Subject: Unmanned patrol car for police forces

We are a small firm that builds vehicles to order for city police forces. Several of them want a driverless electric patrol car for promenades and squares. It moves among pedestrians, films all round, plays spoken notices and flashes red and blue. We expect about 40 a year, mostly ordered singly, each with its own equipment. Our fitters must therefore reach that equipment with hand tools.

It must pass straight between bollards 1.25 m apart and turn round on a 7.5 m wide path. It travels in our van, so it may be at most 2.2 m long, 1.55 m high and 320 kg. At rest it needs 80 mm of ground clearance. Top speed is 20 km/h, though it mostly goes at walking pace. It must climb 15 % ramps without a time limit, stand on them with the power off, and work an eight-hour shift on one charge.

The side and rear cameras should look out from at least 1 m up. The laser scanner is fixed, because our software is tuned to it: 103 mm across, 72 mm high, with a central 1/4-20 thread and two pins 88.9 mm apart. We also keep our wheels: 12 inch rims on four bolts at a 100 mm circle, with 120/70-12 tyres, 470 mm across. Our chargers give 58 V at 20 A.

It works outdoors in rain, so the electrical units need IP54. Anyone must be able to stop it with a button that doesn't depend on the computer. Any door or flap must take a 100 N push at its far edge while it stands open.

We aim to sell it at about €45,000, with all tooling paid off by the first 80 cars.

We weld, machine and assemble ourselves. Nearby job shops do castings, laminates, gears, sheet metal, plastics forming and moulding, printing, springs, circuit boards and coating.

---

**What the ramp, the shift and the kerb ask**

I size everything for the 320 kg limit, a weight of 3,140 N.

- Ramp: 3,140 × 0.148 = 465 N, plus about 47 N of rolling drag. On a 235 mm wheel radius, 512 N is 120 N m for the driven axle.
- Shift: the 12 V electronics take about 130 W. Driving at walking pace, lamps, brake coils and converter losses bring my estimate to a mean of 350 W, or 2.8 kWh in eight hours.
- Kerb: three times a wheel's 785 N, with 0.7 of that sideways.

**Four choices that set the layout**

| Question | Taken | Rejected, and why |
|---|---|---|
| How to turn | Steered front wheels | Skid steering: scrubbing four tyres round on the spot would take 0.7 × 3,140 × 0.685 / 0.94 = 1,600 N a side, or 376 N m. That is three times what the whole axle needs on the ramp, and more than the 1,100 N that the tyres of one side can grip |
| How to drive | One motor, 12:1 transaxle with differential | Two hub motors: each needs 60 N m without gearing, its own controller and its own holding brake. The price aim decides for one set |
| Where the battery goes | Low between the axles, lowered on its tray | On the deck: 46 kg would have to be lifted through a side hatch at arm's length |
| How to make the shell | Sheet formed over simple tools | Injection moulds of this size can't be paid off by 80 cars; hand-laid laminate costs hours on every car |

The wheelbase is 1,370 mm and the track 940 mm.

**A frame that carries the scanner, and a shell that doesn't**

Two lower and two upper rails of 40 × 40 × 2 steel tube form a welded ladder round the battery bay. Suppose the upper rails alone carried the whole car, spread over the wheelbase: 3,140 × 1.37 / 8 = 538 N m. That gives about 90 MPa at the mounting holes. Doubled for shocks, it stays below the 235 MPa yield of S235. Fatigue at the holes and welds is not in this sum and must still be calculated.

Two hoops of 25 mm tube rise to 1,080 mm. The pod with scanner and cameras stands on them through a 6 mm plate and four posts. The 3 mm roof only seals against the pod, so a flexing panel doesn't tilt the scanner. The front hoop also holds the hatch hinges.

**Driving and standing still**

The motor gives 11.5 N m rated and 45 N m peak. Through 12:1 at 90 % that is 124 and about 480 N m at the axle, against 120 N m on the ramp. At 3,000 rpm the wheels would turn at 250 rpm, or 22 km/h; the controller holds them to 225 rpm, which is 20 km/h.

A 20 N m spring brake on the motor's tail holds 240 N m at the wheels; the ramp asks for 110. It acts through the differential, so one rear wheel on ice can let the car creep. On a wet ramp the other rear tyre grips only about 0.5 × 785 = 390 N of the 465 N, so each front wheel needs a spring-applied brake of its own that holds 110 N m; its room and price are open.

The rear axle is rigid. An A-frame locates it on one ball joint and a lateral rod holds it sideways. This suits a bought transaxle with axle tubes.

**Steering a wheel that stands still**

Each tyre resists with about 0.7 × 785 × 0.082 = 45 N m, from its width and its 70 mm offset from the kingpin. Straight ahead, with 100 mm arms, the rack needs 900 N. At full lock the inner arm's lever falls to about 46 mm, and the rack needs about 1.4 kN. The worm gear motor gives 14 N m rated and 30 N m peak on a pinion of 13.5 mm pitch radius, or 1.04 and 2.2 kN. The last degrees at standstill therefore use the peak rating.

The inner tie rod balls lie on the rack's own axis, so the rods can't roll it.

**Front corners**

Double wishbones carry the knuckle. The lower one takes the weight, so its spherical bearing sits against a shoulder; the upper one has a rod end that sets the camber. With the side load outward, where both moments add up, the kerb case puts 387 N m from the side load and 86 N m from the vertical load on two hub bearings 49.5 mm apart, so the outer one carries 9.6 kN. It acts 42.5 mm from the step beside the inner bearing, where the stub axle is 20 mm thick: 406 N m, or about 520 MPa. That is too much for S355, so the axle is 42CrMo4, which yields at about 750 MPa when quenched and tempered. The step is drawn without a radius: it needs one, and its notch and fatigue have to be worked out.

**What each family is made of**

| Pieces | Material | Process | What it asks of the shape |
|---|---|---|---|
| Shell panels | ABS, 3 mm; hatches to become 4 mm | Vacuum forming, trimming | Draft; most large openings cut along the pull |
| Tinted and clear panes | Polycarbonate, 3 mm | Vacuum forming, trimming | A 14 mm lap behind most openings |
| Hoods, blocks, brackets | PA12 | Powder printing | Bonding faces can follow the curved skin without a tool |
| Warning lamp lenses | Polycarbonate | Injection moulding | One shape for both colours: eight a car, 320 a year, carry a small tool |
| Frame, hoops | S235 | Sawing, bending, laser cutting, welding, powder coating | Vent holes in closed tubes |
| Wishbones | 6061 plate, 20 mm | Laser cutting, reaming; lower one also milled | Flat outlines |
| Deck, undertray, liners | 5052 sheet | Laser cutting, some folding | |
| Hubs; knuckles | C45; S355 | Turning; laser cutting and milling | |
| Rack, pinion | 42CrMo4 | Cutting, hardening, grinding | |

Motor, transaxle, dampers, brakes, battery, steering motor, cameras and all electronic units but the control and lamp boards are bought.

**Hatches that people lean on**

Each hatch swings on a gooseneck arm. A push of 100 N at the rear tip, 1.0 m from the hinge, meets a stop at 44 mm radius: 2.3 kN on a 20 × 16 mm face, or 7 MPa. The upper end of the hinge pin presses on the same bracket with about 1.7 kN over 8 × 9.6 mm, or 22 MPa. Both stay below the 45 MPa or so at which printed PA12 yields.

The panel itself is weaker. Its tip reaches 215 mm past the last support, where 323 × 3 mm of ABS would see 44 MPa if it were flat, about its yield. Its curve helps, but a test has to show how much. The hatches therefore need a 4 mm wall: 44 × (3/4)² = 25 MPa, provided that the rear pad, now 40 mm high, is made taller to spread the bending over the panel. Lock and seal must be fitted to the new wall.

**Stopping, wiring and hoses**

The stop button's two contacts cut the coils of the main contactor and the parking brake directly. The first also tells the electric brake actuator to apply the discs on all four wheels. The actuator is fed ahead of the contactor, so it stays alive.

Looms follow the upper rails and the hoop legs. The front brake hoses have a slack loop for lock and wheel travel.

**Assembly and service**

The frame is welded and coated first. Then come steering, front corners, rear axle, side plates, deck, hoops and liners. The shell is bonded and fitted out on a jig and lowered over the chassis; pod, hatches, battery and wheels follow.

The main, branch and 12 V fuses, the contactor and the brake reservoir stand on the deck inside the hatches. The battery is unplugged and lowered from below, so that job needs a lift.

**Check against the brief**

- Bollards, 1.25 m: met, 1,100 mm wide. At full lock the front tyres stand out to about 1,240 mm, so the car must go through straight.
- Length 2.2 m, height 1.55 m: met, 1,970 and 1,368 mm.
- Mass 320 kg: open. The estimate of 285 kg leaves 35 kg for all changes named in this text, chiefly the front wheels' spring brakes, the flank covers and the thicker hatches, so the first car must be weighed with them.
- Turning on 7.5 m: met, about 6.6 m over the nose corners.
- Ground clearance at rest, 80 mm: 95 mm at the sills as drawn, for 285 kg. At 320 kg the springs sink about 8 mm more; the tyres' sag has to be measured, and longer springs fitted if less than 80 mm is left. With all wheels at full bump, 65 mm is left.
- Speed, ramp, standing on it: 20 km/h is met by calculation. On the ramp, 124 against 120 N m leaves only 3 % over a guessed drag and gear loss. Climbing without a time limit is therefore not shown yet: the motor's temperature must be measured on a long climb at 320 kg. Standing, 240 against 110 N m holds only while both rear wheels grip, until the front wheels have their spring brakes.
- Eight hours: 2.8 of 4.1 kWh, without the front wheels' spring brakes. A battery worn to 80 % gives 3.3 kWh, which leaves them 0.5 kWh, or 60 W on average; the mean power is to be tested.
- Camera height 1 m: met by the pod's side and rear cameras, 1,174 mm. A second rear camera, behind the rear window, sits at 975 mm, 25 mm too low: may it stay as an extra, or shall we leave it out?
- Filming all round, notices, red and blue: the devices are drawn; the cameras' overlap and the speakers' reach are to be worked out.
- Scanner, wheels, charger: met, their interfaces are kept: 1/4-20 screw and pins 88.9 mm apart, four studs on 100 mm, a 58 V 20 A socket.
- IP54: met by rating for most bought units. The sealed fuse holders and fuse box, the covered control board and the lamp boards are to be tested under spray.
- Stop without the computer: met by the wiring, but not yet for anyone. The only button is at the rear, 520 mm up, out of reach from ahead; the front and sides need buttons too.
- Hatch push, 100 N: not met by the sum at 3 mm; the thicker panel's tip and the bonds are to be tested.
- Hand tools: met for what stands on the deck. Missed for the motor controller, converters and brake actuator beside the battery, since the shell has to come off first. Each flank needs a screwed cover beside them; its size and the flank's remaining stiffness are to be worked out. The speakers' screws face the nose skin close ahead, so the nose needs a removable panel there. The battery needs a lift.
- €45,000 and tooling over 80 cars: not costed. One drive set, formed panels and tool-free printed parts serve it; parts, hours and tools must be priced before release.

Known weak spots: the shell is open below, and the strip behind the joint of roof and tail ends about 50 mm short of each flank, so some rain gets in; the strip's ends must be sealed. One actuator feeds all four disc brakes; if it fails, only the motor and its spring brake are left, and they act on the rear axle alone. The spring brakes to be added at the front wheels must therefore be able to stop the rolling car, not just hold it. The 9.6 kN of the kerb case exceeds the outer front bearing's static rating of about 6.6 kN, so a hard sideways hit can dent its races; a bearing rated above that load must replace it, with hub and axle to suit.

The model that follows has none of these changes yet; all of them must be in it before it is released.

design.py (build123d, millimetres) builds the pieces and their assembly, and ends with product, the parts list, where each made piece names the folder of its shop programs. Its other words: bodies: what moves as one, the first standing still; joins: how the copies of a body hold; joints: a tree, each at 0 in the pose drawn; stops: copies that meet at the end of a range; loops: pins that close a linkage; couples: gears, screws, belts and cables; rolls: how it runs on the floor; springs: their two ends; cables: drawn only; order: each copy with the way it comes from, and how far; show: about six seconds of the product at work; along: threaded on before the wire is fixed; yearly: how many are made in a year; spec: the ratings, loads, sizes and flows of such a product; drives: what moves each axis; unit: two parts of one bought reducer or screw. Part 1 of 6:

FILE: design.py
"""Police patrol robot vehicle: a driverless electric car with rear drive, rack steering and a sensor pod.

The nose points to -x and the left side to -y; the origin lies on the ground midway between the axles.
"""

import functools
import math
from bisect import bisect
from contextlib import contextmanager

from build123d import *


LEFT, RIGHT = -1, 1
SIDES = (LEFT, RIGHT)
X, Y, Z = Vector(1, 0, 0), Vector(0, 1, 0), Vector(0, 0, 1)
UP, DOWN = (Align.CENTER, Align.CENTER, Align.MIN), (Align.CENTER, Align.CENTER, Align.MAX)
PITCH = {3: 0.5, 4: 0.7, 5: 0.8, 6: 1, 8: 1.25, 10: 1.5, 12: 1.75, 16: 2}  # ISO 261 coarse threads
WHEELBASE, TRACK = 1370, 940
TYRE_D, TYRE_W = 470, 120  # 120/70-12
FRONT_X, REAR_X, AXLE_Z = -WHEELBASE / 2, WHEELBASE / 2, TYRE_D / 2

# ---- Body: the main lines of its skin
SIDE_LINE = ((60, 466), (230, 480), (420, 499), (560, 497), (720, 478), (870, 453), (980, 428), (1150, 372))  # z, half width
PLAN_LINE = ((-1050, 70), (-700, 32), (-400, 9), (0, 0), (300, 8), (600, 43), (1000, 125))  # x, taper of the side
ROOF_LINE = ((-760, 955), (-640, 1020), (-540, 1058), (-340, 1100), (0, 1121), (275, 1115), (400, 1100), (500, 1066), (590, 1010), (700, 915), (800, 810))  # x, z
FRONT_LINE = ((60, -925), (150, -950), (250, -962), (340, -943), (450, -880), (540, -818), (620, -772), (740, -712), (810, -670), (890, -636), (960, -624), (1030, -628), (1160, -640))  # z, x
BACK_LINE = ((60, 835), (230, 872), (330, 877), (435, 856), (530, 814), (640, 752), (750, 682), (950, 545))  # z, x
FRONT_CROWN = ((60, 30), (300, 32), (450, 55), (600, 100), (740, 112), (950, 84), (1160, 100))  # z, how far the front falls back at CROWN_AT
CROWN_AT, ROOF_CROWN, BACK_CROWN = 400, 24, 24
SOFFIT_X, SOFFIT_Z, SOFFIT_SLOPE = 664, 775, 47  # underside of the roof's rear overhang
LEDGE_Z, LEDGE_RISE, LEDGE_OUT, LEDGE_HALF = 205, 44, 17, 350
SHOULDER_BLEND, BRIM_BLEND, CORNER_BLEND, OVERHANG_BLEND, WING_BLEND = 125, 34, 170, 70, 85
BRIM_CHAMFER, BRIM_RUN_OUT = 30, (-560, -260)  # the facet over the visor, and the x between which it fades
FRONT_ARCH, REAR_ARCH = (-688, 222, 266), (682, 228, 256)  # x, z, radius
FRONT_WING, REAR_WING = (-668, 246), (600, 274)  # x, z of the axis that each wing is turned about
FRONT_WING_LINE = ((120, 195), (260, 256), (340, 295), (410, 330), (470, 339), (560, 314))  # y, radius
REAR_WING_LINE = ((150, 155), (250, 240), (320, 298), (390, 345), (450, 361), (560, 340))
WING_Y, ARCH_LIP, WING_FLARE = 550, 16, 0.8
FRONT_TUCK, REAR_TUCK = (32, 0.45), (38, 0)  # how far each arch draws in at its ends, and the lean of its widest line
WALL, BOND = 3, 0.15  # panel wall, and the adhesive line between lapped panels
PANE_BED = 0.07  # more adhesive under the panes, for the scatter of formed walls
FLANGE_SEAL = (1, 0.8)  # the washer under a switch, free and squeezed
OUTER, INNER = (0, WALL), (WALL + BOND, 2 * WALL + BOND)  # depths under the skin: white panels lap over dark ones
BACKING = (INNER[1] + BOND, INNER[1] + BOND + WALL)  # the clear pane behind the visor
LAP = 14

# ---- Body: sections of its lofts, and the way each panel leaves its forming tool (degrees from +x)
NOSE_STATIONS = ((-480, 70, 185), (-450, 140, 157), (-420, 190, 132), (-360, 300, 111), (-250, 480, 98))
TAIL_STATIONS = ((480, 60, -5), (470, 230, 13), (460, 340, 30), (420, 540, 22), (400, 740, 6), (370, 860, 10))
ROOF_STATIONS = ((-150, 540, 181), (-130, 690, 160), (-90, 720, 133), (40, 680, 90), (200, 670, 52), (300, 680, 27), (340, 680, 2))
POD_STATIONS = ((-160, 1070, 180), (-140, 1072, 135), (-70, 1072, 100), (40, 1072, 82), (110, 1072, 45), (130, 1070, 0))
FLANK_SPANS = ((60, -700, 760), (300, -710, 845), (470, -680, 815), (780, -490, 628), (990, -330, 500))
NOSE_PULL, TAIL_PULL, ROOF_PULL, VISOR_PULL, POD_WINDOW_PULL, DRAFT = 147.5, 30, 96, 135, 115, 5

# ---- Body: seams and openings in side view (x, z)
FRONT_SEAM = ((-424 + 324 * math.tan(math.radians(NOSE_PULL)), 466), (-424, 790))
CANT_LINE = ((-422, 792), (-375, 833), (-284, 864), (-143, 900), (31, 931), (204, 947), (341, 949), (434, 931), (508, 886), (562, 824), (593, 776))
REAR_SEAM = ((595, 774), (595 + 328 * math.tan(math.radians(TAIL_PULL)), 446))
VISOR_FOOT = ((-780, 739), (-650, 741), (-565, 743), (-527, 750), (-498, 776), (-469, 820))
VISOR_KNEE = ((-468, 822), (-437, 867), (-376, 897), (-252, 938), (-127, 972))
VISOR_HEAD = ((-178, 1068), (-297, 1046), (-421, 1018), (-520, 988), (-680, 936))
CREASE, SEAM_GAP = ((650, 832), (770, 832 + 120 * math.tan(math.radians(TAIL_PULL)))), 2  # where roof and tail meet
SEAM_STRIP_L = 800
BUMPER_Z, LIP_Z = 195, 125
SILL_LINE = ((-460, 95), (-330, 95), (-280, 120), (280, 120), (330, 95), (480, 95))
HATCH_LINE = ((585, 770), (543, 824), (490, 880), (420, 920), (335, 934), (200, 931), (25, 915), (-140, 886), (-275, 850), (-352, 824), (-380, 778), (-368, 705), (-340, 620), (-308, 570),
              (-255, 554), (-100, 548), (75, 544), (222, 549), (324, 578), (407, 629), (498, 698))
HATCH_RIM, HATCH_DISH, SEAL_T, SEAL_W = 22, 8, 2.8, 12
CLADDING_TOP = ((-288, 502), (-93, 498), (82, 497), (220, 511), (321, 549), (404, 603), (502, 678), (603, 755))
CLADDING_FOOT = ((650, 672), (555, 573), (441, 471), (341, 416), (222, 393), (84, 395), (-91, 405), (-242, 410))
SHOULDER_LAMP = (((439, 1053), (485, 1040), (537, 1012), (596, 968), (640, 925)), ((640, 925), (600, 918), (562, 921), (509, 951), (458, 991), (439, 1019), (439, 1053)))

# ---- Body: openings in end view (y, z)
HEADLAMP = ((150, 440), (345, 443), (362, 505), (392, 556), (370, 560), (312, 506), (213, 490))
TAIL_LAMP = ((325, 678), (412, 650), (385, 600), (395, 530), (378, 450), (335, 455), (335, 560))
REAR_WINDOW = ((-200, 1024), (200, 1024), (235, 922), (-235, 922))
CAMERA_PANEL, CAMERA_PANEL_R, PANEL_GAP = ((-190, 760), (190, 760), (222, 858), (-222, 858)), 40, 1
CAMERA_GLASS = ((-194, 758), (194, 758), (222, 858), (100, 950), (-100, 950), (-222, 858))
VISOR_PORT, STEREO_PORT = (108, 60, 12), (60, 32, 6)  # width, height, corner
VISOR_SEAM = ((-303, 911), (-372, 978), (-430, 971), (-490, 960), (-535, 949)), ((321, 941), (265, 936), (212, 933), (190, 964))  # (x, z), then (y, z): between the pane and its frame
SEAM_CUTTER, SEAM_DEPTH = 3, 0.7  # that seam is a routed groove
GRILLE_Z, GRILLE_PITCH, GRILLE_SLOTS, GRILLE_SLOT, GRILLE_W = 262, 9.5, 9, 4.2, (200, 310)
CHARGE_PANEL = ((-250, 598), (250, 598), (270, 742), (-270, 742))
CONSOLE = ((-115, 478), (115, 478), (135, 562), (-135, 562))
HEADLAMP_AT, TAIL_LAMP_AT = (-255, 470), (-355, 632)
ROUTED_R = 3.5  # corner left by the trimming cutter

# ---- Pod: the main lines of its skin
POD_FRONT_LINE = ((1060, -338), (1140, -332), (1200, -314), (1250, -282), (1320, -205))  # z, x
POD_PLAN_LINE = ((-380, 152), (-280, 194), (-120, 241), (20, 259), (150, 235), (300, 163))  # x, half width
POD_TOP_LINE = ((-380, 1274), (-150, 1286), (50, 1278), (200, 1258), (300, 1236))  # x, z
POD_BACK, POD_FOOT, POD_DRAFT = 256, 1108, 0.09
POD_SCOOP, POD_RIM, POD_GASKET_T = 7, POD_FOOT + 4, 6
POD_BAND = ((-312, 1140), (-290, 1172), (-252, 1228), (-200, 1251), (-86, 1255), (54, 1250), (160, 1245))  # lower edge of the dark window (x, z)
POD_BAND_FRONT, POD_BAND_BACK = ((0, 1131), (60, 1131), (110, 1132)), ((196, 135), (207, 70), (210, 0))  # (y, z) and (x, y)
POD_STRIPS = {"front": ((-310, 1160), (-289, 1203), (-258, 1240)), "middle": ((-172, 1263), (-110, 1264), (-48, 1263)), "rear": ((-37, 1263), (20, 1261), (76, 1258)), "end": ((128, 1255), (148, 1254), (168, 1253))}
POD_CAMERA_Y, POD_CAMERA_Z, POD_PORT, POD_CAMERA_HOLE = 78, 1190, (76, 62, 22), 40
BEZEL_X, BEZEL_Z, BEZEL_W, BEZEL_R, BEZEL_H = 20, 1174, 95, 30, 24
PLINTH_X, PLINTH_TOP, PLINTH_FOOT = -57, (1312, 222, 196), (1262, 306, 262)  # z, length, width
LIDAR_X, LIDAR_Z, LIDAR_D, LIDAR_H, LIDAR_PINS = -104, 1296, 103, 72, 88.9
POD_POSTS, POD_POST_TOP = [(x, side * 68) for x in (-90, -10) for side in SIDES], 1294
ROOF_HOLE_X, ROOF_HOLE, ROOF_CURB = -30, (360, 340, 30), (4, 10, 8)  # the curb: distance from the hole, width, height
LIDAR_SEAL, LIDAR_GROOVE, LIDAR_DRAIN, POD_SHIM = (95, 2.5), (3.4, 1.9), 6, (6.4, 12, 1.6)

# ---- Fittings of the body
LAMP_L, LAMP_W, LAMP_H, LAMP_BOARD = 116, 14, 16, (100, 10.6, 1.6)
LAMP_SEAT, LAMP_DRAFT = 6, 0.5
VISOR_LAMPS, SHOULDER_LAMPS = (((-300, 991), (-190, 1022)), ((-288, 960), (-177, 990))), (((487, 1020), (581, 961)), ((474, 1000), (568, 941)))
FLANK_SONARS, BONNET_SONAR, TAIL_SONAR, SONAR_D = ((-551, 521), (696, 518)), (195, 609), (230, 380), 18
HOLDER_HOLE, HOLDER_D, HOLDER_TILT, HOLDER_SEAT = 32, 36, 35, 2  # a holder tips its sonar down from the sloping skin, to look level
CALL_BUTTON, BUTTON_D = (-404, 717), 22
MICROPHONES, MICROPHONE_D = ((-312, 779), (371, 861)), 12
READER_AT, READER, VENT_W, VENT_SLOTS = (68, 758), (80, 38, 14), 90, 8  # in the right hatch
LOCK_AT, LOCK_D, LOCK_WAY, LOCK_CAM, LOCK_GRIP = (451, 717), 19, (0.6, 0, -0.8), 35, 9
LOCK_FLATS, ISOLATOR_FLATS, KEEPER_T, KEEPER_RIM = 16, 22, 1.5, 7  # double-D barrels, and the plates that stop them turning
STOP_AT, STOP_HOLE = (70, 520), 22.3
SOCKET_AT, ISOLATOR_AT, SOCKET_HOLE = (0, 628), (-150, 628), 24
AERIAL_X, AERIAL_STUD = (-502, 440), 12
VISOR_CAMERA_Z, STEREO_CAMERA, REAR_CAMERA_Z = 807, (55, 926), 975
HOOD_WEB = 22  # between the hoods of a pair of cameras, up to the pane
REAR_HOOD_W, REAR_HOOD_L = 136, 64  # its mouth is cut back square to these
CAMERA, LAMP_MODULE, CAMERA_L = (24, 44, 35), (40, 60, 51), 16  # barrel, flange, screws
HINGE_X, HINGE_Y, HINGE_MIDDLE, HINGE_H, HINGE_PLAY = -418, 434, 643, 78, 0.35
HINGE_PIN, HINGE_BUSH, HINGE_HUB, HINGE_EYE, HINGE_ARM_T, HINGE_TONGUE = (8, 100), (8, 10, 10, 15, 1), 20, 32, 20, (40, 21)
HINGE_BOW, HINGE_STOP, HINGE_SPOKE, HATCH_SWING = (115, 140), (36, 52), 60, 75  # radii of the gooseneck and of its stop, degrees
HATCH_BAR_X, HATCH_BAR_Y, HATCH_BAR_Z, HATCH_FOOT_X, HATCH_PAD_X = (-270, 330), 452, 666, (-302, -200), (250, 370)
HOOP_X, SILL_SCREW_Y, BLOCK_SCREWS = (-250, 190), 437, 44
END_SCREW_X, NOSE_SEAT_Z, TAIL_SEAT_Z, FLOOR_Z = 826, 476, 430, 160
INSERT_D, INSERT_L = 7, 12

# ---- Frame
TUBE, HOOP_TUBE, ARM_TUBE = (40, 2, 4), (25, 1.5, 3), (30, 2.5, 4)  # square tube: size, wall, corner radius
HALF = TUBE[0] / 2
RAIL_Y, RAIL_FRONT, UPPER_RAIL_L, TOP_BEAM_L, REAR_BEAM_L = 170, -890, 1620, 760, 700
SIDE_RAIL_Y, SIDE_RAIL_L = 340, 780
LOWER_Z, UPPER_Z = FLOOR_Z - HALF, TAIL_SEAT_Z + HALF
BEAM_Z, STUB_Y = UPPER_Z + TUBE[0], (RAIL_Y + SIDE_RAIL_Y) / 2
BAY_X, BAY_L = -40, 660  # the battery bay, between the middles of its cross members
BAY_ENDS = (BAY_X - BAY_L / 2, BAY_X + BAY_L / 2)
BRACE_L, BRACE_ANGLE = 240, 55
LUG_T, END_PLATE_T, OUTRIGGER_T, GUSSET_T = 5, NOSE_SEAT_Z - UPPER_Z - HALF, 6, 5
HOOP_Y, HOOP_TOP, HOOP_R, HOOP_SCREWS, TIE_Y, TIE_SCREWS = 380, 1080, 125, 60, 130, 240
STAY_X, STAY_Z, STAY_W, STAY_H, STAY_T, STAY_SHIM_T, STAY_SCREWS = HINGE_X - 45, HINGE_MIDDLE - 5, 60, 80, 8, 4, (40, 60)
STAY_L, STAY_FACE = HOOP_X[0] - HOOP_TUBE[0] / 2 - STAY_X + STAY_W / 2, HOOP_Y + HOOP_TUBE[0] / 2 + STAY_T + STAY_SHIM_T
BULKHEAD_WINDOW, DRAIN_HOLE = 80, 10
EDGE_BREAK = 0.4  # on the open edges of plates and tubes that are too large to tumble
NUT_HOLE, NUT_HEAD = 9, 1.5  # M6 blind rivet nut
TRAY_SCREW_Y, PLATE_SCREW_X, UNDERTRAY_SCREW_X = 100, (BAY_X - 110, BAY_X + 110), (BAY_X - 270, BAY_X, BAY_X + 270)
LINER_Y, LINER_W, LINER_FOOT_X, LINER_SCREW_Y = 380, 160, 372, (320, 360)
LINER_SEAT_L, LINER_SEAT_Z, REAR_LINER_SCREW_Y = 64, BEAM_Z + TUBE[0], (310, 336)  # with the rear axle at full roll, a tyre rises 63 and leans in to y 372
LINER_SEAT_Y, SHEET_Z = (REAR_BEAM_L - LINER_SEAT_L) / 2, FLOOR_Z + NUT_HEAD

# ---- Front suspension
PIVOT_Y, KINGPIN_Y, WISHBONE_W, WISHBONE_T, BULKHEAD_GAP = 215, 400, 107.6, 20, 110
BULKHEAD_HOLE, PIVOT_HOLE, PIVOT_SLEEVE_D, PIVOT_BUSH = 10.5, 10.2, 13.98, (14, 16, 12, 22, 1)  # bush: bore, outside, length, flange, its thickness
WISHBONE_L, WISHBONE_NECK = KINGPIN_Y - PIVOT_Y, 56
ROD_END, BIG_ROD_END = (12, 16, 12, 32, 22.2, 54, 33), (16, 21, 15, 42, 28.6, 66, 40)  # bore, ball width, eye width, eye, ball, reach, thread
ROD_END_NECK, BALL_SPACER = 29, 12  # from the ball's centre to the piece that the rod end is screwed into
BALL_OFF = BALL_SPACER + ROD_END[1] / 2
BALL_RING, BALL_SHOULDER, BALL_EYE, BALL_CIRCLIP = 26, 23, 44, (27.2, 1.2, 1.3)  # ISO 12240-1 series K, size 12, in the lower wishbone
SAFETY_WASHER = (13, 37, 3)  # ISO 7093
KNUCKLE_H, KNUCKLE_T, STUB_SEAT, STEERING_ARM_T, STEERING_ARM_SCREWS = 136, 25, 24, 8, 54
BALL_Z = (AXLE_Z - KNUCKLE_H / 2 - BALL_OFF, AXLE_Z + KNUCKLE_H / 2 + STEERING_ARM_T + BALL_OFF)
DAMPER_L, DAMPER_EYE_W, SPRING_SEAT, SPRING_L, RETAINER_T = 280, 24, 70, 160, 5
DAMPER_ARM, DAMPER_TOP_Y, LUG_PLAY = 113, 235, 0.4
LUG_GAP, APEX_GAP = DAMPER_EYE_W + LUG_PLAY, BIG_ROD_END[1] + LUG_PLAY
DAMPER_WINDOW = (DAMPER_EYE_W + 0.05, 36, 6)  # in the lower wishbone: width, length, corner
DAMPER_TOP_Z = BALL_Z[0] + math.sqrt(DAMPER_L**2 - (PIVOT_Y + DAMPER_ARM - DAMPER_TOP_Y) ** 2)
FRONT_STROKE, REAR_STROKE = 17, 35  # each way, for 30 at the wheels when both rise
FRONT_SPRING, REAR_SPRING = (7, 54, 7, 185), (5.5, 51, 12, 202)  # wire, outside, active coils, free length: 840 and 345 N at ride height

# ---- Steering
STEERING_ARM = (100, 29)  # behind and inside the kingpin: 36 degrees at the inner wheel, 28 at the outer
TIE_ROD_Z = AXLE_Z + KNUCKLE_H / 2 - BALL_OFF
RACK_D, RACK_FLAT, RACK_TRAVEL, RACK_TEETH = 25, 9, 50, 27
RACK_X, RACK_Z, RACK_EYE = FRONT_X + STEERING_ARM[0], TIE_ROD_Z, PIVOT_Y - STEERING_ARM[1]  # the inner balls lie on the rack's axis, so the tie rods can't roll it
AXIAL_NECK, AXIAL_STUD, RACK_THREAD = 20, 16, 19
MODULE, PINION_TEETH, PINION_FACE, BACKLASH = 1.5, 18, 26, 0.1
PINION_Z = RACK_FLAT - MODULE + MODULE * PINION_TEETH / 2
PINION_KEY, HUB_KEY = (5, 5, 25, 52), (8, 7, 63, -16)  # DIN 6885: width, height, length, middle; two in each rear hub bear 80 MPa at peak torque
HOUSING_X, HOUSING_W, HOUSING_Z = (FRONT_X + BULKHEAD_GAP / 2 + LUG_T - RACK_X, 26), 108, (-30, 44)
HOUSING_L, NOSE_D, RACK_BORE = 150, 40, 28
HOUSING_SCREWS = [(side * 45, z) for side in SIDES for z in (-21, 33)]
DOG_POINT, DOG_SEAT = (4, 3.2), (4.2, 4)  # of each collar's set screw, and its hole in the rack: diameter, depth
COLLAR_Y, COLLAR_W, BELLOWS_FOOT = HOUSING_L / 2 + 1.5 + RACK_TRAVEL, 16, 60

# ---- Wheels: z runs outward from the middle of the tyre
RIM_D, RIM_W, STUD_CIRCLE, RIM_PAD = 304.8, 89, 100, 10  # 12 x 3.50, 4 x M10 on PCD 100
BEAD_GRIP, SEAT_GRIP = 3.2, 0.01  # on the radius: the tyre's bead, and a bearing's seat at N7
DISC_D, DISC_Z, DISC_EDGE = 390, (62, 71), 10
FINGER_L, DISC_PAD = 43, (15, 30, 20)
BAR, BAR_ANGLES = (32, 186, 30, 1.5), {"front": 0, "rear": 57}  # radii, width, thickness; degrees above rearward
HUB_D, HUB_FLANGE, HUB_NOSE, HUB_GROOVE = 64, (124, 14), (58, 20), (56, 12, 16)
BEARING_6205, BEARING_6204, BEARING_6002 = (25, 52, 15, 33.6), (20, 47, 14, 28.6), (15, 32, 9, 20.4)  # bore, outside, width, inner ring
INNER_BEARING_Z, AXLE_BEARING_Z, CIRCLIP = -44, -70, (55, 2, 2.15)  # DIN 472: groove, thickness, groove width
KNUCKLE_Z = KINGPIN_Y + KNUCKLE_T / 2 - TRACK / 2
CASTLE_NUT, SPLIT_PIN_Z, SPLIT_PIN_D = (24, 13, 19), HUB_NOSE[1] + 19.5, 4  # DIN 935 M16: flats, hexagon, height
SPLIT_PIN = (3.6, 32, 75)  # ISO 1234: over both legs, length, degrees that each leg is bent
BRAKE_DISC, CALIPER_SCREWS = (180, 4), [(-62, -38), (-62, 38)]

# ---- Rear axle
APEX_X, ARM_Z, SADDLE_Y, SADDLE_T, U_BOLT_Y, AXLE_TUBE_D = 340, 184, 260, 6, 32, 50
ARM_START, ARM_ANGLE, ARM_END, ARM_R = (415, 30), 52, 770, 90
ARM_LINE = (ARM_START, (ARM_START[0] + (SADDLE_Y - ARM_START[1]) / math.tan(math.radians(ARM_ANGLE)), SADDLE_Y), (ARM_END, SADDLE_Y))
SADDLE_Z, U_BOLT_X = ARM_Z + ARM_TUBE[0] / 2, AXLE_TUBE_D / 2 + 5
APEX_NECK, APEX_BLOCK_L, ROD_BLOCK_L = 36, 30, 24
REAR_DAMPER_X, REAR_DAMPER_Z = ARM_END - HALF, 230
LATERAL_ROD_L = RAIL_Y + SADDLE_Y
GEARS = ((80, 20, 164), (57, 19, 140))  # each stage: radius of wheel and pinion, direction of the pinion; 4 x 3 = 12:1
LAYSHAFT_AT = Vector(GEARS[0][0] + GEARS[0][1], 0).rotate(Axis.Z, GEARS[0][2])
MOTOR_AT = LAYSHAFT_AT + Vector(GEARS[1][0] + GEARS[1][1], 0).rotate(Axis.Z, GEARS[1][2])
CASE_Z, MOTOR_D, MOTOR_L, MOTOR_SCREWS = (-110, -30), 150, 190, 128  # the transaxle's z points to the left
PARKING_BRAKE = (127, 50, 112)  # diameter, length, screw circle

# ---- Folded sheet: middle line in side view (x, z), thickness, inside radii, width
DECK_X, DECK_Z, DECK_T, BUFFER_X = -20, UPPER_Z + HALF + NUT_HEAD + 20, 3, (-280, -20, 240)
BAFFLE_X, SPEAKER_Y, SPEAKER_Z, SPEAKER_HOLE, SPEAKER_SCREWS = -896, 60, 300, 93, 81.5
DECK_SHEET = ([(DECK_X + x, DECK_Z + z) for x, z in ((-305, 25), (-305, DECK_T / 2), (305, DECK_T / 2), (305, 25))], DECK_T, (4, 4), 600)
BAFFLE_SHEET = ([(RAIL_FRONT + TUBE[0], SHEET_Z + 1), (BAFFLE_X, SHEET_Z + 1), (BAFFLE_X, 362)], 2, (2,), 260)
LINER_SHEET, REAR_LINER_SHEET = (([(FRONT_X - 80, z + HALF + NUT_HEAD + 1), (-398, z + HALF + NUT_HEAD + 1), (-398, SHEET_Z + 1), (-356, SHEET_Z + 1)], 2, (200, 2), LINER_W) for z in (BEAM_Z, LINER_SEAT_Z))

# ---- Electrics
BATTERY, BATTERY_Z, BATTERY_SCREWS = (560, 280, 230), LOWER_Z - HALF - NUT_HEAD, (480, 220)
PLATE_T, UNDERTRAY_T, EAR = 6, 5, (12, 3)
PLATE_TOP, DECK_TOP, SENSOR_TOP = SHEET_Z + PLATE_T, DECK_Z + DECK_T, HOOP_TOP + PLATE_T
UNITS = {  # seat; length, width, height; sockets
    "Motor controller": ((90, -262, PLATE_TOP), (190, 120, 60), 10),
    "Converter 24 V": ((-255, 250, PLATE_TOP), (140, 100, 42), 6),
    "Converter 12 V": ((-100, 250, PLATE_TOP), (100, 75, 38), 2),
    "Brake actuator": ((95, 262, PLATE_TOP), (200, 100, 80), 10),
    "Contactor": ((226, -235, DECK_TOP), (70, 50, 60), 4),  # what is changed or topped up in service stands on the deck, inside a hatch
    "Main fuse": ((215, -120, DECK_TOP), (90, 40, 35), 2),
    "Branch fuse": ((80, -125, DECK_TOP), (70, 30, 30), 2),
    "Brake reservoir": ((226, 235, DECK_TOP), (60, 70, 50), 1),
    "Computer": ((-165, 0, DECK_TOP), (230, 160, 70), 5),
    "Recorder": ((130, 0, DECK_TOP), (170, 140, 50), 6),
    "Network switch": ((-190, 240, DECK_TOP), (130, 80, 32), 5),
    "Router": ((-35, 240, DECK_TOP), (90, 70, 28), 4),
    "Amplifier": ((-165, 125, DECK_TOP), (120, 60, 35), 6),
    "Fuse box": ((-150, -125, DECK_TOP), (150, 50, 32), 7),
    "Inertial unit": ((70, 60, SENSOR_TOP), (50, 40, 20), 1),
    "Pod hub": ((-30, -108, SENSOR_TOP), (160, 50, 30), 10),
}
FAN_AT, FAN, FAN_SCREWS = [(110, side * 225) for side in SIDES], (120, 25, 115.6), 105
BOARD_AT, BOARD, BOARD_SCREWS, STANDOFF_L = (-150, -235), (160, 100, 1.6), (150, 90), 10
COVER, COVER_SCREWS, COVER_GAP, GROMMET_HOLE = (170, 110, 44, 2), (192, 70), 2, 16  # length, width, height, wall; the largest plug is 14 over its corners
COVER_TOP = DECK_TOP + COVER[2]
BOARD_SOCKETS = {"supply": (-58, 38), "call": (-20, 38), "computer": (18, 38), "drives": (40, 38), "sonars": (61, 38), "stop": (-61, -26),
                 **{name: (20 * k - 44, -39) for k, name in enumerate(("contactor", "parking brake", "red", "blue", "lamps", "fans"))}}
BOARD_LEADS = {3: ("call", "sonars", "red", "blue", "fans"), 4: ("computer", "drives", "contactor", "parking brake", "lamps"), 5: ("supply", "stop")}  # by diameter
LAMP_LEDS = [(k - 2.5) * LAMP_BOARD[0] / 6 for k in range(6)]
SENSOR_PLATE, LOOM_HOLE, POD_POST_D = (330, 300), (-50, 0, 50), 14


# ================================================================ sculpting
def fair(rows):
    """A natural cubic spline through rows (a, b), straight beyond its ends; gives the value and the slope."""
    a, b = zip(*rows)
    h = [q - p for p, q in zip(a, a[1:])]
    rise = [(q - p) / step for p, q, step in zip(b, b[1:], h)]
    bow = [0.0] * len(a)
    for _ in range(40):
        for i in range(1, len(a) - 1):
            bow[i] = (3 * (rise[i] - rise[i - 1]) - h[i - 1] * bow[i - 1] - h[i] * bow[i + 1]) / (2 * (h[i - 1] + h[i]))

    def line(at):
        i = min(max(bisect(a, at) - 1, 0), len(h) - 1)
        t = min(max(at - a[i], 0), h[i])
        start, twist = rise[i] - h[i] * (2 * bow[i] + bow[i + 1]) / 3, (bow[i + 1] - bow[i]) / (3 * h[i])
        slope = start + t * (2 * bow[i] + 3 * t * twist)
        return b[i] + t * (start + t * (bow[i] + t * twist)) + slope * (at - a[i] - t), slope

    return line


side_line, plan_line, roof_line, front_line, back_line, front_crown = map(fair, (SIDE_LINE, PLAN_LINE, ROOF_LINE, FRONT_LINE, BACK_LINE, FRONT_CROWN))
front_wing_line, rear_wing_line = map(fair, (FRONT_WING_LINE, REAR_WING_LINE))
pod_front_line, pod_plan_line, pod_top_line = map(fair, (POD_FRONT_LINE, POD_PLAN_LINE, POD_TOP_LINE))


def past(value, line):
    """Distance beyond a faired line, square to it."""
    return (value - line[0]) / math.hypot(1, line[1])


def rounded(a, b, width):
    """The corner between two faces, rounded over that width."""
    return max(a, b) + max(width - abs(a - b), 0) ** 3 / (6 * width * width)


def blended(a, b, width):
    """Two bodies joined by a hollow blend of that width."""
    return -rounded(-a, -b, width)


def ease(value, start, end):
    t = min(max((value - start) / (end - start), 0), 1)
    return t * t * (3 - 2 * t)


def wing(x, y, z, arch, centre, line, tuck):
    """A wing: a barrel about y, faced off by the arch's flat lip and the flare round it."""
    out, y_face = math.hypot(x - arch[0], z - arch[1]) - arch[2], y - WING_Y + tuck[0] * ((x - arch[0] - tuck[1] * (z - arch[1])) / arch[2]) ** 2
    face = rounded(y_face, (y_face + WING_FLARE * (out - ARCH_LIP)) / math.hypot(1, WING_FLARE), 20)
    return rounded(face, past(math.hypot(x - centre[0], z - centre[1]), line(y)), 34)


def body_skin(x, y, z):
    """How far a point lies outside the body: side, roof, front and back faces rounded into a cabin, with four wings blended on."""
    y = abs(y)
    crown = (y / CROWN_AT) ** 2
    ledge = LEDGE_OUT * ease(z + 60 * ease(abs(x), LEDGE_HALF - 70, LEDGE_HALF + 90), LEDGE_Z + LEDGE_RISE / 2, LEDGE_Z - LEDGE_RISE / 2)
    side = past(y + plan_line(x)[0] - ledge, side_line(z))
    roof = past(z, roof_line(x)) + ROOF_CROWN * crown
    roof += (z - POD_FOOT - roof) * ease((abs((x + 30) / 330) ** 3 + (y / 280) ** 3) ** (1 / 3), 1.45, 1)  # the pod's flat seat
    if x < 0:
        front = -past(x - front_crown(z)[0] * crown, front_line(z))
        wall = rounded(side, front, CORNER_BLEND)
        cabin = rounded(wall, roof, BRIM_BLEND + (SHOULDER_BLEND - BRIM_BLEND) * ease(x, -640, -150))
        cabin = rounded(cabin, (wall + roof + BRIM_CHAMFER * (1 - ease(x, *BRIM_RUN_OUT))) / math.sqrt(2), 12)
    else:
        slope = math.radians(SOFFIT_SLOPE)
        soffit = (x + BACK_CROWN * crown - SOFFIT_X) * math.sin(slope) - (z - SOFFIT_Z) * math.cos(slope)
        back = blended(past(x + BACK_CROWN * crown, back_line(z)), soffit, 26)
        cabin = rounded(rounded(side, roof, SHOULDER_BLEND), back, OVERHANG_BLEND)
    sizes = (FRONT_ARCH, FRONT_WING, front_wing_line, FRONT_TUCK) if x < 0 else (REAR_ARCH, REAR_WING, rear_wing_line, REAR_TUCK)
    return blended(cabin, wing(x, y, z, *sizes), WING_BLEND * (1 - 0.75 * ease(z, 520, 230) * ease(abs(x), 500, 700)))


def pod_skin(x, y, z):
    """How far a point lies outside the pod, which has a shallow scoop ahead of each side camera."""
    y, lean = abs(y), POD_DRAFT * (z - POD_FOOT)
    scoop = POD_SCOOP * ease(z, 1250, 1090) * ease(x, -195, -160) * ease(x, -10, -130)
    side = past(y + lean + scoop, pod_plan_line(x))
    front = -past(x - y * y / 1500, pod_front_line(z))
    back = x + lean + y * y / 2200 - POD_BACK
    return rounded(rounded(side, max(front, back), 70), past(z + y * y / 3200, pod_top_line(x)), 48 + 30 * ease(x, -150, -290))


def hit(skin, start, way, reach=None):
    """Where a line from inside leaves the skin: the distance, the point and the outward normal."""
    at = lambda t: skin(start[0] + t * way[0], start[1] + t * way[1], start[2] + t * way[2])
    t = reach or next(t for t in range(0, 2000, 10) if at(t) > 0)
    while abs(off := at(t)) > 1e-3:
        t -= min(max(off / max((at(t + 0.1) - off) * 10, 0.2), -20), 20)
    x, y, z = (s + t * w for s, w in zip(start, way))
    return t, Vector(x, y, z), Vector(skin(x + 0.01, y, z) - off, skin(x, y + 0.01, z) - off, skin(x, y, z + 0.01) - off).normalized()


def steps(start, end, count):
    return [start + (end - start) * k / (count - 1) for k in range(count)]


@functools.cache
def arches(skin, stations, count, spread, sweep, points):
    """Sections across the car from side to side. A station (x, z, angle) is a section's foot and its direction in side view."""
    lines = [fair(list(enumerate(column))) for column in zip(*stations)]
    rows = []
    for k in steps(0, len(stations) - 1, count):
        x, z, angle = (line(k)[0] for line in lines)
        angle, half, reach = math.radians(angle), [], None
        for turn in steps(0, math.radians(sweep), points):
            reach, *spot = hit(skin, (x, spread * math.sin(turn), z), (math.cos(turn) * math.cos(angle), math.sin(turn), math.cos(turn) * math.sin(angle)), reach)
            half.append(spot)
        rows.append([[Vector(v.X, -v.Y, v.Z) for v in spot] for spot in half[:0:-1]] + half)
    return rows


def patch(skin, plane, spans, pitch=12):
    """Parallel sections of the skin, seen square to a plane inside it. A span (v, first u, last u) is one section in that plane."""
    first, last = (fair([(span[0], span[k]) for span in spans]) for k in (1, 2))
    points = round(max(span[2] - span[1] for span in spans) / pitch) + 1
    rows, way, across, up = [], tuple(plane.z_dir), plane.x_dir, plane.y_dir
    for v in steps(spans[0][0], spans[-1][0], round((spans[-1][0] - spans[0][0]) / pitch) + 1):
        rows.append([])
        reach, foot = None, plane.origin + up * v
        for u in steps(first(v)[0], last(v)[0], points):
            reach, *spot = hit(skin, tuple(foot + across * u), way, reach)
            rows[-1].append(spot)
    return rows


def section_lines(rows, depth):
    """The sections as splines at a depth under the skin; the first and the last stay in their planes."""
    lines = []
    for row in rows:
        points = [p - n * (depth(p) if callable(depth) else depth) for p, n in row]
        if row is rows[0] or row is rows[-1]:
            first, middle, last = row[0][0], row[len(row) // 2][0], row[-1][0]
            square = (middle - first).cross(last - first).normalized()
            points = [p - square * (p - first).dot(square) for p in points]
        lines.append(Edge.make_spline(points, parameters=list(range(len(points)))))
    return lines


def layer(rows, outside, inside, strips=1):
    """A wall between two depths under the skin, lofted through the sections; each side is so many faces."""
    def parts(line):
        marks = [Vector(line.geom_adaptor().Value(k)) for k in steps(0, len(rows[0]) - 1, strips + 1)]
        return [line.trim(a, b) for a, b in zip(marks, marks[1:])] if strips > 1 else [line]

    pairs = zip(section_lines(rows, outside), section_lines(rows, inside))
    return Solid.make_loft([Wire([*parts(a), Edge.make_line(a @ 1, b @ 1), *parts(b)[::-1], Edge.make_line(b @ 0, a @ 0)]) for a, b in pairs])


def outline(*runs, corner=0):
    """A flat face. Each run is a point, or the points of a spline; straight lines join the runs, and the corners take a radius."""
    runs = [run if isinstance(run[0], (tuple, list)) else (run,) for run in runs]
    edges = []
    for run, following in zip(runs, runs[1:] + runs[:1]):
        if len(run) > 1:
            edges.append(Edge.make_spline([Vector(p) for p in run]) if len(run) > 2 else Edge.make_line(*run))
        if math.dist(run[-1], following[0]) > 0.01:
            edges.append(Edge.make_line(run[-1], following[0]))
    wire = Wire(edges)
    face = Face(wire.fillet_2d(corner, wire.vertices()) if corner else wire)
    return face if face.normal_at().Z > 0 else -face


def grown(points, by):
    """The points of a closed figure, moved outward."""
    ring = [Vector(p) for p in points]
    hand = math.copysign(1, sum(a.cross(b).Z for a, b in zip(ring, ring[1:] + ring[:1])))
    outward = [(b - a).normalized().cross(Vector(0, 0, hand)) for a, b in zip(ring, ring[1:] + ring[:1])]
    moved = [p + (a + b) * (by / (1 + a.dot(b))) for p, a, b in zip(ring, outward[-1:] + outward, outward)]
    return [(p.X, p.Y) for p in moved]


def prism(plane, face, start, end):
    return Solid.extrude(face.moved(plane.offset(start).location), plane.z_dir * (end - start))


def facing(point, normal, along=(0, 1, 0)):
    """A plane at a point, with its x as near as can be to a direction."""
    normal, along = Vector(normal).normalized(), Vector(along)
    return Plane(point, along - normal * along.dot(normal), normal)


def seen(plane, points):
    return [(p.X, p.Y) for p in (plane.to_local_coords(Vector(point)) for point in points)]


def on_side(x, z, side=LEFT, skin=body_skin):
    return hit(skin, (x, side * (440 if z < 560 else 0), z), (0, side, 0))[1:]


def on_front(y, z, skin=body_skin):
    return hit(skin, (-700 if z < 580 else 0, y, z), (-1, 0, 0))[1:]


def on_back(y, z, skin=body_skin):
    return hit(skin, (700 if z < 560 else 100, y, z), (1, 0, 0))[1:]


def on_top(x, y, skin=body_skin):
    return hit(skin, (x, y, 870 if skin is body_skin else POD_FOOT), (0, 0, 1))[1:]


def other_hand(piece):
    with BuildPart() as part:
        add(piece.mirror(Plane.XZ))
    return part.part


# ================================================================ body panels
def pull(angle):
    """The plane that a panel is formed on, and its openings are cut square to."""
    return facing((0, 0, 0), (math.cos(math.radians(angle)), 0, math.sin(math.radians(angle))))


@functools.cache
def tool_planes():
    """Each formed panel is modelled as it lies on its tool; this is where the tool's base lies in the car.

    A panel that would fill its sheet is laid askew, so that the sheet's corners make a flange.
    """
    def askew(plane, angle=-35):
        return Plane((0, 0, 0), plane.x_dir.rotate(Axis((0, 0, 0), plane.z_dir), angle), plane.z_dir)

    planes = {"Nose": pull(NOSE_PULL), "Tail": pull(TAIL_PULL), "Roof": pull(ROOF_PULL), "Visor": pull(VISOR_PULL), "Pod housing": Plane.XY, "Pod window": pull(POD_WINDOW_PULL),
              "Front lip": askew(pull(180), 10), "Rear lip": askew(pull(0), 10), "Rear window": askew(lens_plane(rear_window_spots())),
              "Charge panel": askew(lens_plane(back_spots(CHARGE_PANEL))), "Console": askew(lens_plane(back_spots(CONSOLE))),
              "Camera panel": askew(pull(VISOR_PULL)), "Camera glass": askew(lens_plane(front_spots(CAMERA_GLASS))), "Seam strip": askew(pull(TAIL_PULL), 15)}
    for name, plane in {"flank": Plane.XZ, "cladding": Plane.XZ, "hatch": askew(Plane.XZ, -20), "headlamp lens": askew(lens_plane(headlamp_spots())),
                        "tail lens": askew(lens_plane(tail_lamp_spots())), "shoulder lens": askew(lens_plane(shoulder_spots())), "camera window": askew(lens_plane([pod_camera_spot()]), 45)}.items():
        planes[f"Left {name}"], planes[f"Right {name}"] = plane, Plane((0, 0, 0), *((v.X, -v.Y, v.Z) for v in (plane.x_dir, plane.z_dir)))
    return planes


def on_tool(name, panel):
    return Part([tool_planes()[name].location.inverse() * panel.solid()])


def across(face):
    """A side view, drawn right through the car."""
    return prism(Plane.XZ, face, -WING_Y - 50, WING_Y + 50)


def wheel_arches(arch):
    x, z, radius = arch
    return [Solid.make_cylinder(radius, 200, Plane((x, side * 430, z), x_dir=(0, 0, -1), z_dir=(0, side, 0))) for side in SIDES]


def opening(plane, spots, corner=ROUTED_R):
    """A cutter through the skin, square to a plane, with its corners at spots on the skin."""
    heights = [plane.to_local_coords(p).Z for p, _ in spots]
    return prism(plane, outline(*seen(plane, [p for p, _ in spots]), corner=corner), min(heights) - 40, max(heights) + 40)


def lens_plane(spots):
    """A plane inside the skin that faces a group of spots squarely."""
    middle, normal = (sum(column, Vector()) / len(spots) for column in zip(*spots))
    return facing(middle - normal.normalized() * 90, normal)


@functools.cache
def inner_layer(sections, depths=INNER):
    return layer(sections(), *depths)


def lens(sections, spots, cutters=(), depths=INNER):
    """A pane that is bonded behind an opening, and laps it all round."""
    plane = lens_plane(spots)
    with BuildPart() as part:
        with BuildSketch(plane):
            add(outline(*seen(plane, [p for p, _ in spots])))
            offset(amount=LAP)
            if notches := [v for v in vertices() if sum(e.geom_type == GeomType.LINE and e.distance_to(v) < 0.01 for e in edges()) == 2]:
                fillet(notches, LAP)
        extrude(amount=200)
        add(inner_layer(sections, depths), mode=Mode.INTERSECT)
        for cutter in cutters:
            add(cutter, mode=Mode.SUBTRACT)
    return part.part


@functools.cache
def nose_sections():
    return arches(body_skin, NOSE_STATIONS, 70, 300, 82, 64)


@functools.cache
def tail_sections():
    return arches(body_skin, TAIL_STATIONS, 76, 300, 82, 60)


def roof_skin(x, y, z):
    """The body's skin; under the crease, where the roof has ended, it runs on along the pull with draft, so that the roof leaves its tool."""
    way, slope, lean = math.radians(ROOF_PULL), math.radians(TAIL_PULL), math.tan(math.radians(DRAFT))
    below = ((x - CREASE[0][0]) * math.sin(slope) + (CREASE[0][1] - 4 - z) * math.cos(slope)) / math.sin(way - slope)
    if below <= 0:
        return body_skin(x, y, z)
    here, above = (body_skin(x + rise * math.cos(way), y, z + rise * math.sin(way)) for rise in (below, below + 0.5))
    return here - below * lean - ((above - here) / 0.5 - lean) * 6 * math.tanh(below / 6)


@functools.cache
def roof_sections():
    return arches(roof_skin, ROOF_STATIONS, 120, 200, 88, 52)


@functools.cache
def pod_sections():
    return arches(pod_skin, POD_STATIONS, 72, 110, 90, 36)


@functools.cache
def flank_sections():
    return patch(body_skin, Plane.XZ.offset(250), FLANK_SPANS)


@functools.cache
def hatch_sections():
    return patch(body_skin, Plane.XZ.offset(250), ((510, -420, 620), (965, -420, 600)), 11)


def cladding_sections():
    return patch(body_skin, Plane.XZ.offset(250), ((360, -330, 700), (660, -330, 690), (785, -330, 624)), 14)


def headlamp_spots(side=LEFT):
    return [on_front(side * y, z) for y, z in HEADLAMP]


def tail_lamp_spots(side=LEFT):
    return [on_back(side * y, z) for y, z in TAIL_LAMP]


def shoulder_spots():
    return [on_side(x, z) for run in SHOULDER_LAMP for x, z in run[:-1]]


def rear_window_spots():
    return [on_back(y, z) for y, z in REAR_WINDOW]


def back_spots(corners):
    return [on_back(y, z) for y, z in corners]


def front_spots(corners):
    return [on_front(y, z) for y, z in corners]


def pod_camera_spot(side=LEFT):
    return on_front(side * POD_CAMERA_Y, POD_CAMERA_Z, pod_skin)


def drills(holes):
    """Cutters square to the skin; a hole is (point, normal, diameter)."""
    return [Solid.make_cylinder(d / 2, 40, Plane(p - n * 25, z_dir=n)) for p, n, d in holes]


def nose_holes():
    return [(*on_front(side * BONNET_SONAR[0], BONNET_SONAR[1]), HOLDER_HOLE) for side in SIDES]


def tail_holes():
    return [(*on_back(side * TAIL_SONAR[0], TAIL_SONAR[1]), SONAR_D) for side in SIDES]


def roof_holes():
    return [(*on_top(x, 0), AERIAL_STUD) for x in AERIAL_X]


def flank_holes(side=LEFT):
    return [(*on_side(*at, side), HOLDER_HOLE) for at in FLANK_SONARS] + [(*on_side(*CALL_BUTTON, side), BUTTON_D)]


def hatch_holes(side=LEFT):
    return [(*on_side(*at, side), MICROPHONE_D) for at in MICROPHONES] + [(*on_side(*LOCK_AT, side), LOCK_D + 0.2)]


def console_holes():
    return [(*on_back(*STOP_AT), STOP_HOLE)]


def charge_holes():
    return [(*on_back(*at), SOCKET_HOLE) for at in (SOCKET_AT, ISOLATOR_AT)]


def strip_holes(diameter=4):
    return [(*on_side(*line[1], side, pod_skin), diameter) for line in POD_STRIPS.values() for side in SIDES]


def pod_holes():
    cameras = [(*pod_camera_spot(side), POD_CAMERA_HOLE) for side in SIDES]
    leads = [(plane.origin, plane.z_dir, 16) for plane in bezel_planes()] + [(*on_top(x, 0, pod_skin), 20) for x in (LIDAR_X, LIDAR_X + 32)]
    return cameras + leads + [(*on_top(x, y, pod_skin), 20) for x, y in POD_POSTS] + strip_holes(6)


def bezel_planes():
    return [facing(*on_side(BEZEL_X, BEZEL_Z, side, pod_skin), (1, 0, 0)) for side in SIDES] + [facing(*on_back(0, BEZEL_Z, pod_skin))]


def lamp_slots(rows, way, side=LEFT):
    """For each warning lamp: the plane that its slot is cut square to, and its own place along the skin."""
    slots = []
    for ends in rows:
        a, b = (on_side(*end, side)[0] for end in ends)
        slot = facing((a + b) / 2, (way[0], -side * way[1], way[2]), b - a)
        slots.append((slot, Plane(slot.origin, b - a, (b - a).cross(slot.y_dir)).offset(2)))
    return slots


def visor_lamps(side=LEFT):
    return lamp_slots(VISOR_LAMPS, (0, -1, 0), side)


def shoulder_lamps(side=LEFT):
    return lamp_slots(SHOULDER_LAMPS, tuple(lens_plane(shoulder_spots()).z_dir), side)


def slot_face(length, width):
    with BuildSketch(mode=Mode.PRIVATE) as sketch:
        SlotOverall(length, width)
    return sketch.face()


def slot_cutters(lamps):
    return [prism(slot, slot_face(LAMP_L + 2, LAMP_W + 0.35), -30, 30) for slot, _ in lamps]


def under_bumper(plane, on_skin):
    """What is trimmed off below the bumper line, square to the panel's pull."""
    line = seen(plane, [on_skin(y, BUMPER_Z)[0] for y in steps(-500, 500, 41)])
    (u, v), down = line[-1], -math.copysign(200, plane.y_dir.Z)
    ends = [(side * u * 1.1, v + (v - line[-2][1]) * 2.4) for side in SIDES]
    return prism(plane, outline([ends[0], *line, ends[1]], (u * 1.1, v + down), (-u * 1.1, v + down)), 500, 1200)


def make_nose():
    plane = pull(NOSE_PULL)
    with BuildPart() as part:
        add(layer(nose_sections(), *OUTER))
        add(across(outline((-1100, LIP_Z), (FRONT_X, LIP_Z), FRONT_SEAM, VISOR_FOOT[::-1], (-1100, VISOR_FOOT[0][1]))), mode=Mode.INTERSECT)
        add([*wheel_arches(FRONT_ARCH), under_bumper(plane, on_front), *(opening(plane, headlamp_spots(side)) for side in SIDES), *drills(nose_holes())], mode=Mode.SUBTRACT)
        with BuildSketch(plane):  # grille
            for k, width in enumerate(steps(*GRILLE_W, GRILLE_SLOTS)):
                with Locations(seen(plane, [on_front(0, GRILLE_Z + k * GRILLE_PITCH)[0]])):
                    SlotOverall(width, GRILLE_SLOT)
        extrude(amount=1200, mode=Mode.SUBTRACT)
    return on_tool("Nose", part.part)


def make_tail():
    plane = pull(TAIL_PULL)
    openings = [opening(plane, tail_lamp_spots(side)) for side in SIDES] + [opening(plane, back_spots(corners), 14) for corners in (CHARGE_PANEL, CONSOLE)]
    with BuildPart() as part:
        add(layer(tail_sections(), *OUTER))
        add(across(outline(*REAR_SEAM, (REAR_X, LIP_Z), (1050, LIP_Z), (1050, CREASE[1][1]), *CREASE[::-1])), mode=Mode.INTERSECT)
        add([*wheel_arches(REAR_ARCH), under_bumper(plane, on_back), *openings, *drills(tail_holes())], mode=Mode.SUBTRACT)
    return on_tool("Tail", part.part)


def make_roof():
    plane, crease = pull(ROOF_PULL), [(x - SEAM_GAP / 2, z + SEAM_GAP) for x, z in CREASE]
    hatchway = [on_top(ROOF_HOLE_X + a * ROOF_HOLE[0] / 2, b * ROOF_HOLE[1] / 2) for a, b in ((-1, -1), (1, -1), (1, 1), (-1, 1))]
    with BuildPart() as part:
        add(layer(roof_sections(), *OUTER))
        add(across(outline(CANT_LINE, *crease, (crease[1][0], 1200), (VISOR_HEAD[-1][0], 1200), VISOR_HEAD[::-1], VISOR_KNEE[::-1], corner=ROUTED_R)), mode=Mode.INTERSECT)
        add([across(outline(*SHOULDER_LAMP, corner=ROUTED_R)), opening(plane, rear_window_spots(), 10), opening(plane, hatchway, ROOF_HOLE[2]), *drills(roof_holes())], mode=Mode.SUBTRACT)
    return on_tool("Roof", part.part)


def visor_sections():
    return roof_sections()[:62]


def visor_port(y, z, port):
    width, height, corner = port
    return opening(pull(VISOR_PULL), [on_front(y + a * width / 2, z + b * height / 2) for a, b in ((-1, -1), (1, -1), (1, 1), (-1, 1))], corner)


@functools.cache
def visor_seams():
    """The visor's seam on each side, with its corners eased, as rows of (middle of the ball cutter, normal of the skin)."""
    corners = [on_side(x, z, RIGHT)[0] for x, z in VISOR_SEAM[0]] + [p for p, _ in front_spots(VISOR_SEAM[1])]
    points = Wire.make_polygon(corners, close=False).positions(steps(0, 1, 56))
    points[1:-1] = [(a + b * 2 + c) / 4 for a, b, c in zip(points, points[1:], points[2:])]
    out = (Y - X).normalized()
    spots = [hit(body_skin, tuple(p - out * 30), tuple(out))[1:] for p in points]
    run = [(p + n * (SEAM_CUTTER / 2 - SEAM_DEPTH - INNER[0]), n) for p, n in spots]
    return [[[Vector(v.X, side * v.Y, v.Z) for v in row] for row in run] for side in SIDES]


def seam_cutter(run):
    points = [p for p, _ in run]
    ahead = [b - a for a, b in zip(points[:1] + points, points[1:] + points[-1:])]
    return Solid.make_loft([Wire.make_circle(SEAM_CUTTER / 2, facing(p, way, n)) for (p, n), way in zip(run, ahead)])


def make_visor():
    plane, edge = pull(VISOR_PULL), grown([*VISOR_FOOT, *VISOR_KNEE[1:], *VISOR_HEAD], LAP)
    knee, head = edge[4:-len(VISOR_HEAD)], edge[-len(VISOR_HEAD):]
    foot = seen(plane, [on_front(y, edge[1][1])[0] for y in steps(-452, 452, 41)])
    slots = slot_cutters(visor_lamps(LEFT) + visor_lamps(RIGHT))
    ports = [opening(plane, front_spots(CAMERA_PANEL), CAMERA_PANEL_R), *(visor_port(side * STEREO_CAMERA[0], STEREO_CAMERA[1], STEREO_PORT) for side in SIDES)]
    with BuildPart() as part:
        add(inner_layer(visor_sections))
        add(across(outline((edge[0][0], 690), (knee[0][0] - 70, 690), knee, head)), mode=Mode.INTERSECT)
        add([prism(plane, outline(foot, (foot[-1][0], foot[-1][1] + 300), (foot[0][0], foot[0][1] + 300)), 500, 1300), *slots, *ports, *map(seam_cutter, visor_seams())], mode=Mode.SUBTRACT)
    return on_tool("Visor", part.part)

def make_camera_panel():
    """It lies flush in the visor, on the clear pane that the three cameras look through."""
    with BuildPart() as part:
        add(inner_layer(visor_sections))
        add(opening(pull(VISOR_PULL), front_spots(grown(CAMERA_PANEL, -PANEL_GAP)), CAMERA_PANEL_R - PANEL_GAP), mode=Mode.INTERSECT)
        add(visor_port(0, VISOR_CAMERA_Z, VISOR_PORT), mode=Mode.SUBTRACT)
    return on_tool("Camera panel", part.part)


def make_camera_glass():
    return on_tool("Camera glass", lens(visor_sections, front_spots(CAMERA_GLASS), depths=BACKING))


def make_seam_strip():
    """It is bonded under the butt joint of roof and tail, to about 50 short of each flank, and shuts it against rain"""
    plane = pull(TAIL_PULL)
    (_, level), = seen(plane, [(CREASE[0][0], 0, CREASE[0][1] + SEAM_GAP / 2)])
    with BuildPart() as part:
        with BuildSketch(plane), Locations((0, level)):
            RectangleRounded(SEAM_STRIP_L, 2 * LAP + SEAM_GAP, ROUTED_R)
        extrude(amount=1200)
        add(inner_layer(tail_sections), mode=Mode.INTERSECT)
    return on_tool("Seam strip", part.part)


def lip(sections, half_width):
    with BuildPart() as part:
        with BuildSketch(Plane.YZ), Locations((0, (LIP_Z + BUMPER_Z + LAP) / 2)):
            RectangleRounded(2 * half_width, BUMPER_Z + LAP - LIP_Z, ROUTED_R)
        extrude(amount=math.copysign(1100, sections[0][0][0].X))
        add(layer(sections, *INNER), mode=Mode.INTERSECT)
    return part.part


def make_front_lip():
    return on_tool("Front lip", lip(nose_sections()[:20], 508))


def make_rear_lip():
    return on_tool("Rear lip", lip(tail_sections()[:20], 498))


def hatch_outline(inset, corner=8):
    points = grown(HATCH_LINE, -inset)
    tip, before, after = (Vector(points[k]) for k in (0, -1, 1))
    start, end = (tip + (p - tip).normalized() * corner for p in (after, before))
    line = Edge.make_spline([start, *map(Vector, points[1:]), end], [after - tip, tip - before])
    return Face(Wire([line, Edge.make_tangent_arc(end, tip - before, start)]))


@functools.cache
def make_left_flank():
    edge = grown([*FRONT_SEAM, *CANT_LINE[1:], REAR_SEAM[1], (REAR_X, AXLE_Z), (FRONT_X, AXLE_Z)], LAP)
    with BuildPart() as part:
        add(layer(flank_sections(), *INNER))
        add(across(outline(edge[0], edge[1:-3], *edge[-3:-1], (REAR_X, 65), (FRONT_X, 65), edge[-1])), mode=Mode.INTERSECT)
        sill = outline((FRONT_X - 50, 0), (FRONT_X - 50, AXLE_Z), *SILL_LINE, (REAR_X + 50, AXLE_Z), (REAR_X + 50, 0), corner=30)
        add([wheel_arches(FRONT_ARCH)[0], wheel_arches(REAR_ARCH)[0], across(sill), across(hatch_outline(HATCH_RIM)), *drills(flank_holes())], mode=Mode.SUBTRACT)
    return on_tool("Left flank", part.part)


@functools.cache
def make_left_cladding():
    with BuildPart() as part:
        add(layer(cladding_sections(), *OUTER))
        add(across(outline(CLADDING_TOP, CLADDING_FOOT)), mode=Mode.INTERSECT)
    return on_tool("Left cladding", part.part)


@functools.cache
def hatch_edge():
    return [(p.X, p.Y) for p in hatch_outline(0).outer_wire().positions(steps(0, 1, 400))]


def hatch_outside(p):
    """Depth of the hatch's face under the skin: a rim that lies on the seal, round a dish that runs out toward the rear."""
    near = min(hatch_edge(), key=lambda q: math.dist(q, (p.X, p.Z)))
    within = (p.X - near[0]) * (100 - near[0]) + (p.Z - near[1]) * (740 - near[1]) > 0
    return BOND - SEAL_T + HATCH_DISH * within * ease(math.dist(near, (p.X, p.Z)), HATCH_RIM - 2, HATCH_RIM + 24) * ease(p.X, 340, -100)


def hatch_inside(p):
    return hatch_outside(p) + WALL


@functools.cache
def make_left_hatch():
    with BuildPart() as part:
        add(layer(hatch_sections(), hatch_outside, hatch_inside))
        add(across(hatch_outline(0)), mode=Mode.INTERSECT)
        add(drills(hatch_holes()), mode=Mode.SUBTRACT)
    return on_tool("Left hatch", part.part)


def make_right_hatch():
    """It has the card reader, with a vent above and below."""
    blank = tool_planes()["Right hatch"] * other_hand(make_left_hatch())
    with BuildPart() as part:
        add(blank)
        with BuildSketch(Plane.XZ), Locations(READER_AT):
            RectangleRounded(READER[0] - 10, READER[1] - 10, ROUTED_R)
            with GridLocations(0, READER[1] + (VENT_SLOTS + 1) * GRILLE_PITCH, 1, 2), GridLocations(0, GRILLE_PITCH, 1, VENT_SLOTS):
                SlotOverall(VENT_W, GRILLE_SLOT)
        extrude(amount=-WING_Y, mode=Mode.SUBTRACT)
    return on_tool("Right hatch", part.part)


def reader_plane():
    spots = [on_side(x, z, RIGHT) for x, z in (READER_AT, *grid(*READER[:2], READER_AT))]
    middle, a, b, c, d = (p - n * hatch_outside(p) for p, n in spots)
    return facing(middle, (d - a).cross(c - b), X)


def make_vent_filter():
    """A mat behind both vents of the right hatch, against spray and dust"""
    with BuildPart() as part:
        with BuildSketch(Plane.XZ), Locations(READER_AT):
            RectangleRounded(VENT_W + 2 * LAP, READER[1] + 2 * (VENT_SLOTS * GRILLE_PITCH + LAP), 8)
            Rectangle(READER[0] - 8, READER[1] - 8, mode=Mode.SUBTRACT)
        extrude(amount=WING_Y)
        add(layer(hatch_sections(), hatch_inside, lambda p: hatch_inside(p) + 4), mode=Mode.INTERSECT)
    return other_hand(part.part)


@functools.cache
def make_left_hatch_seal():
    """Sponge tape against rattle and drip, 4 thick. It is squeezed to 2.8 at hinge and lock, and less between them, where the hatch bows"""
    with BuildPart() as part:
        add(layer(hatch_sections(), INNER[0] - 4, INNER[0]))
        add(across(Face(hatch_outline(5).outer_wire(), [hatch_outline(5 + SEAL_W).outer_wire()])), mode=Mode.INTERSECT)
    return part.part


@functools.cache
def make_left_headlamp_lens():
    return on_tool("Left headlamp lens", lens(nose_sections, headlamp_spots()))


@functools.cache
def make_left_tail_lens():
    return on_tool("Left tail lens", lens(tail_sections, tail_lamp_spots()))


@functools.cache
def make_left_shoulder_lens():
    return on_tool("Left shoulder lens", lens(roof_sections, shoulder_spots(), slot_cutters(shoulder_lamps())))


def make_rear_window():
    return on_tool("Rear window", lens(roof_sections, rear_window_spots()))
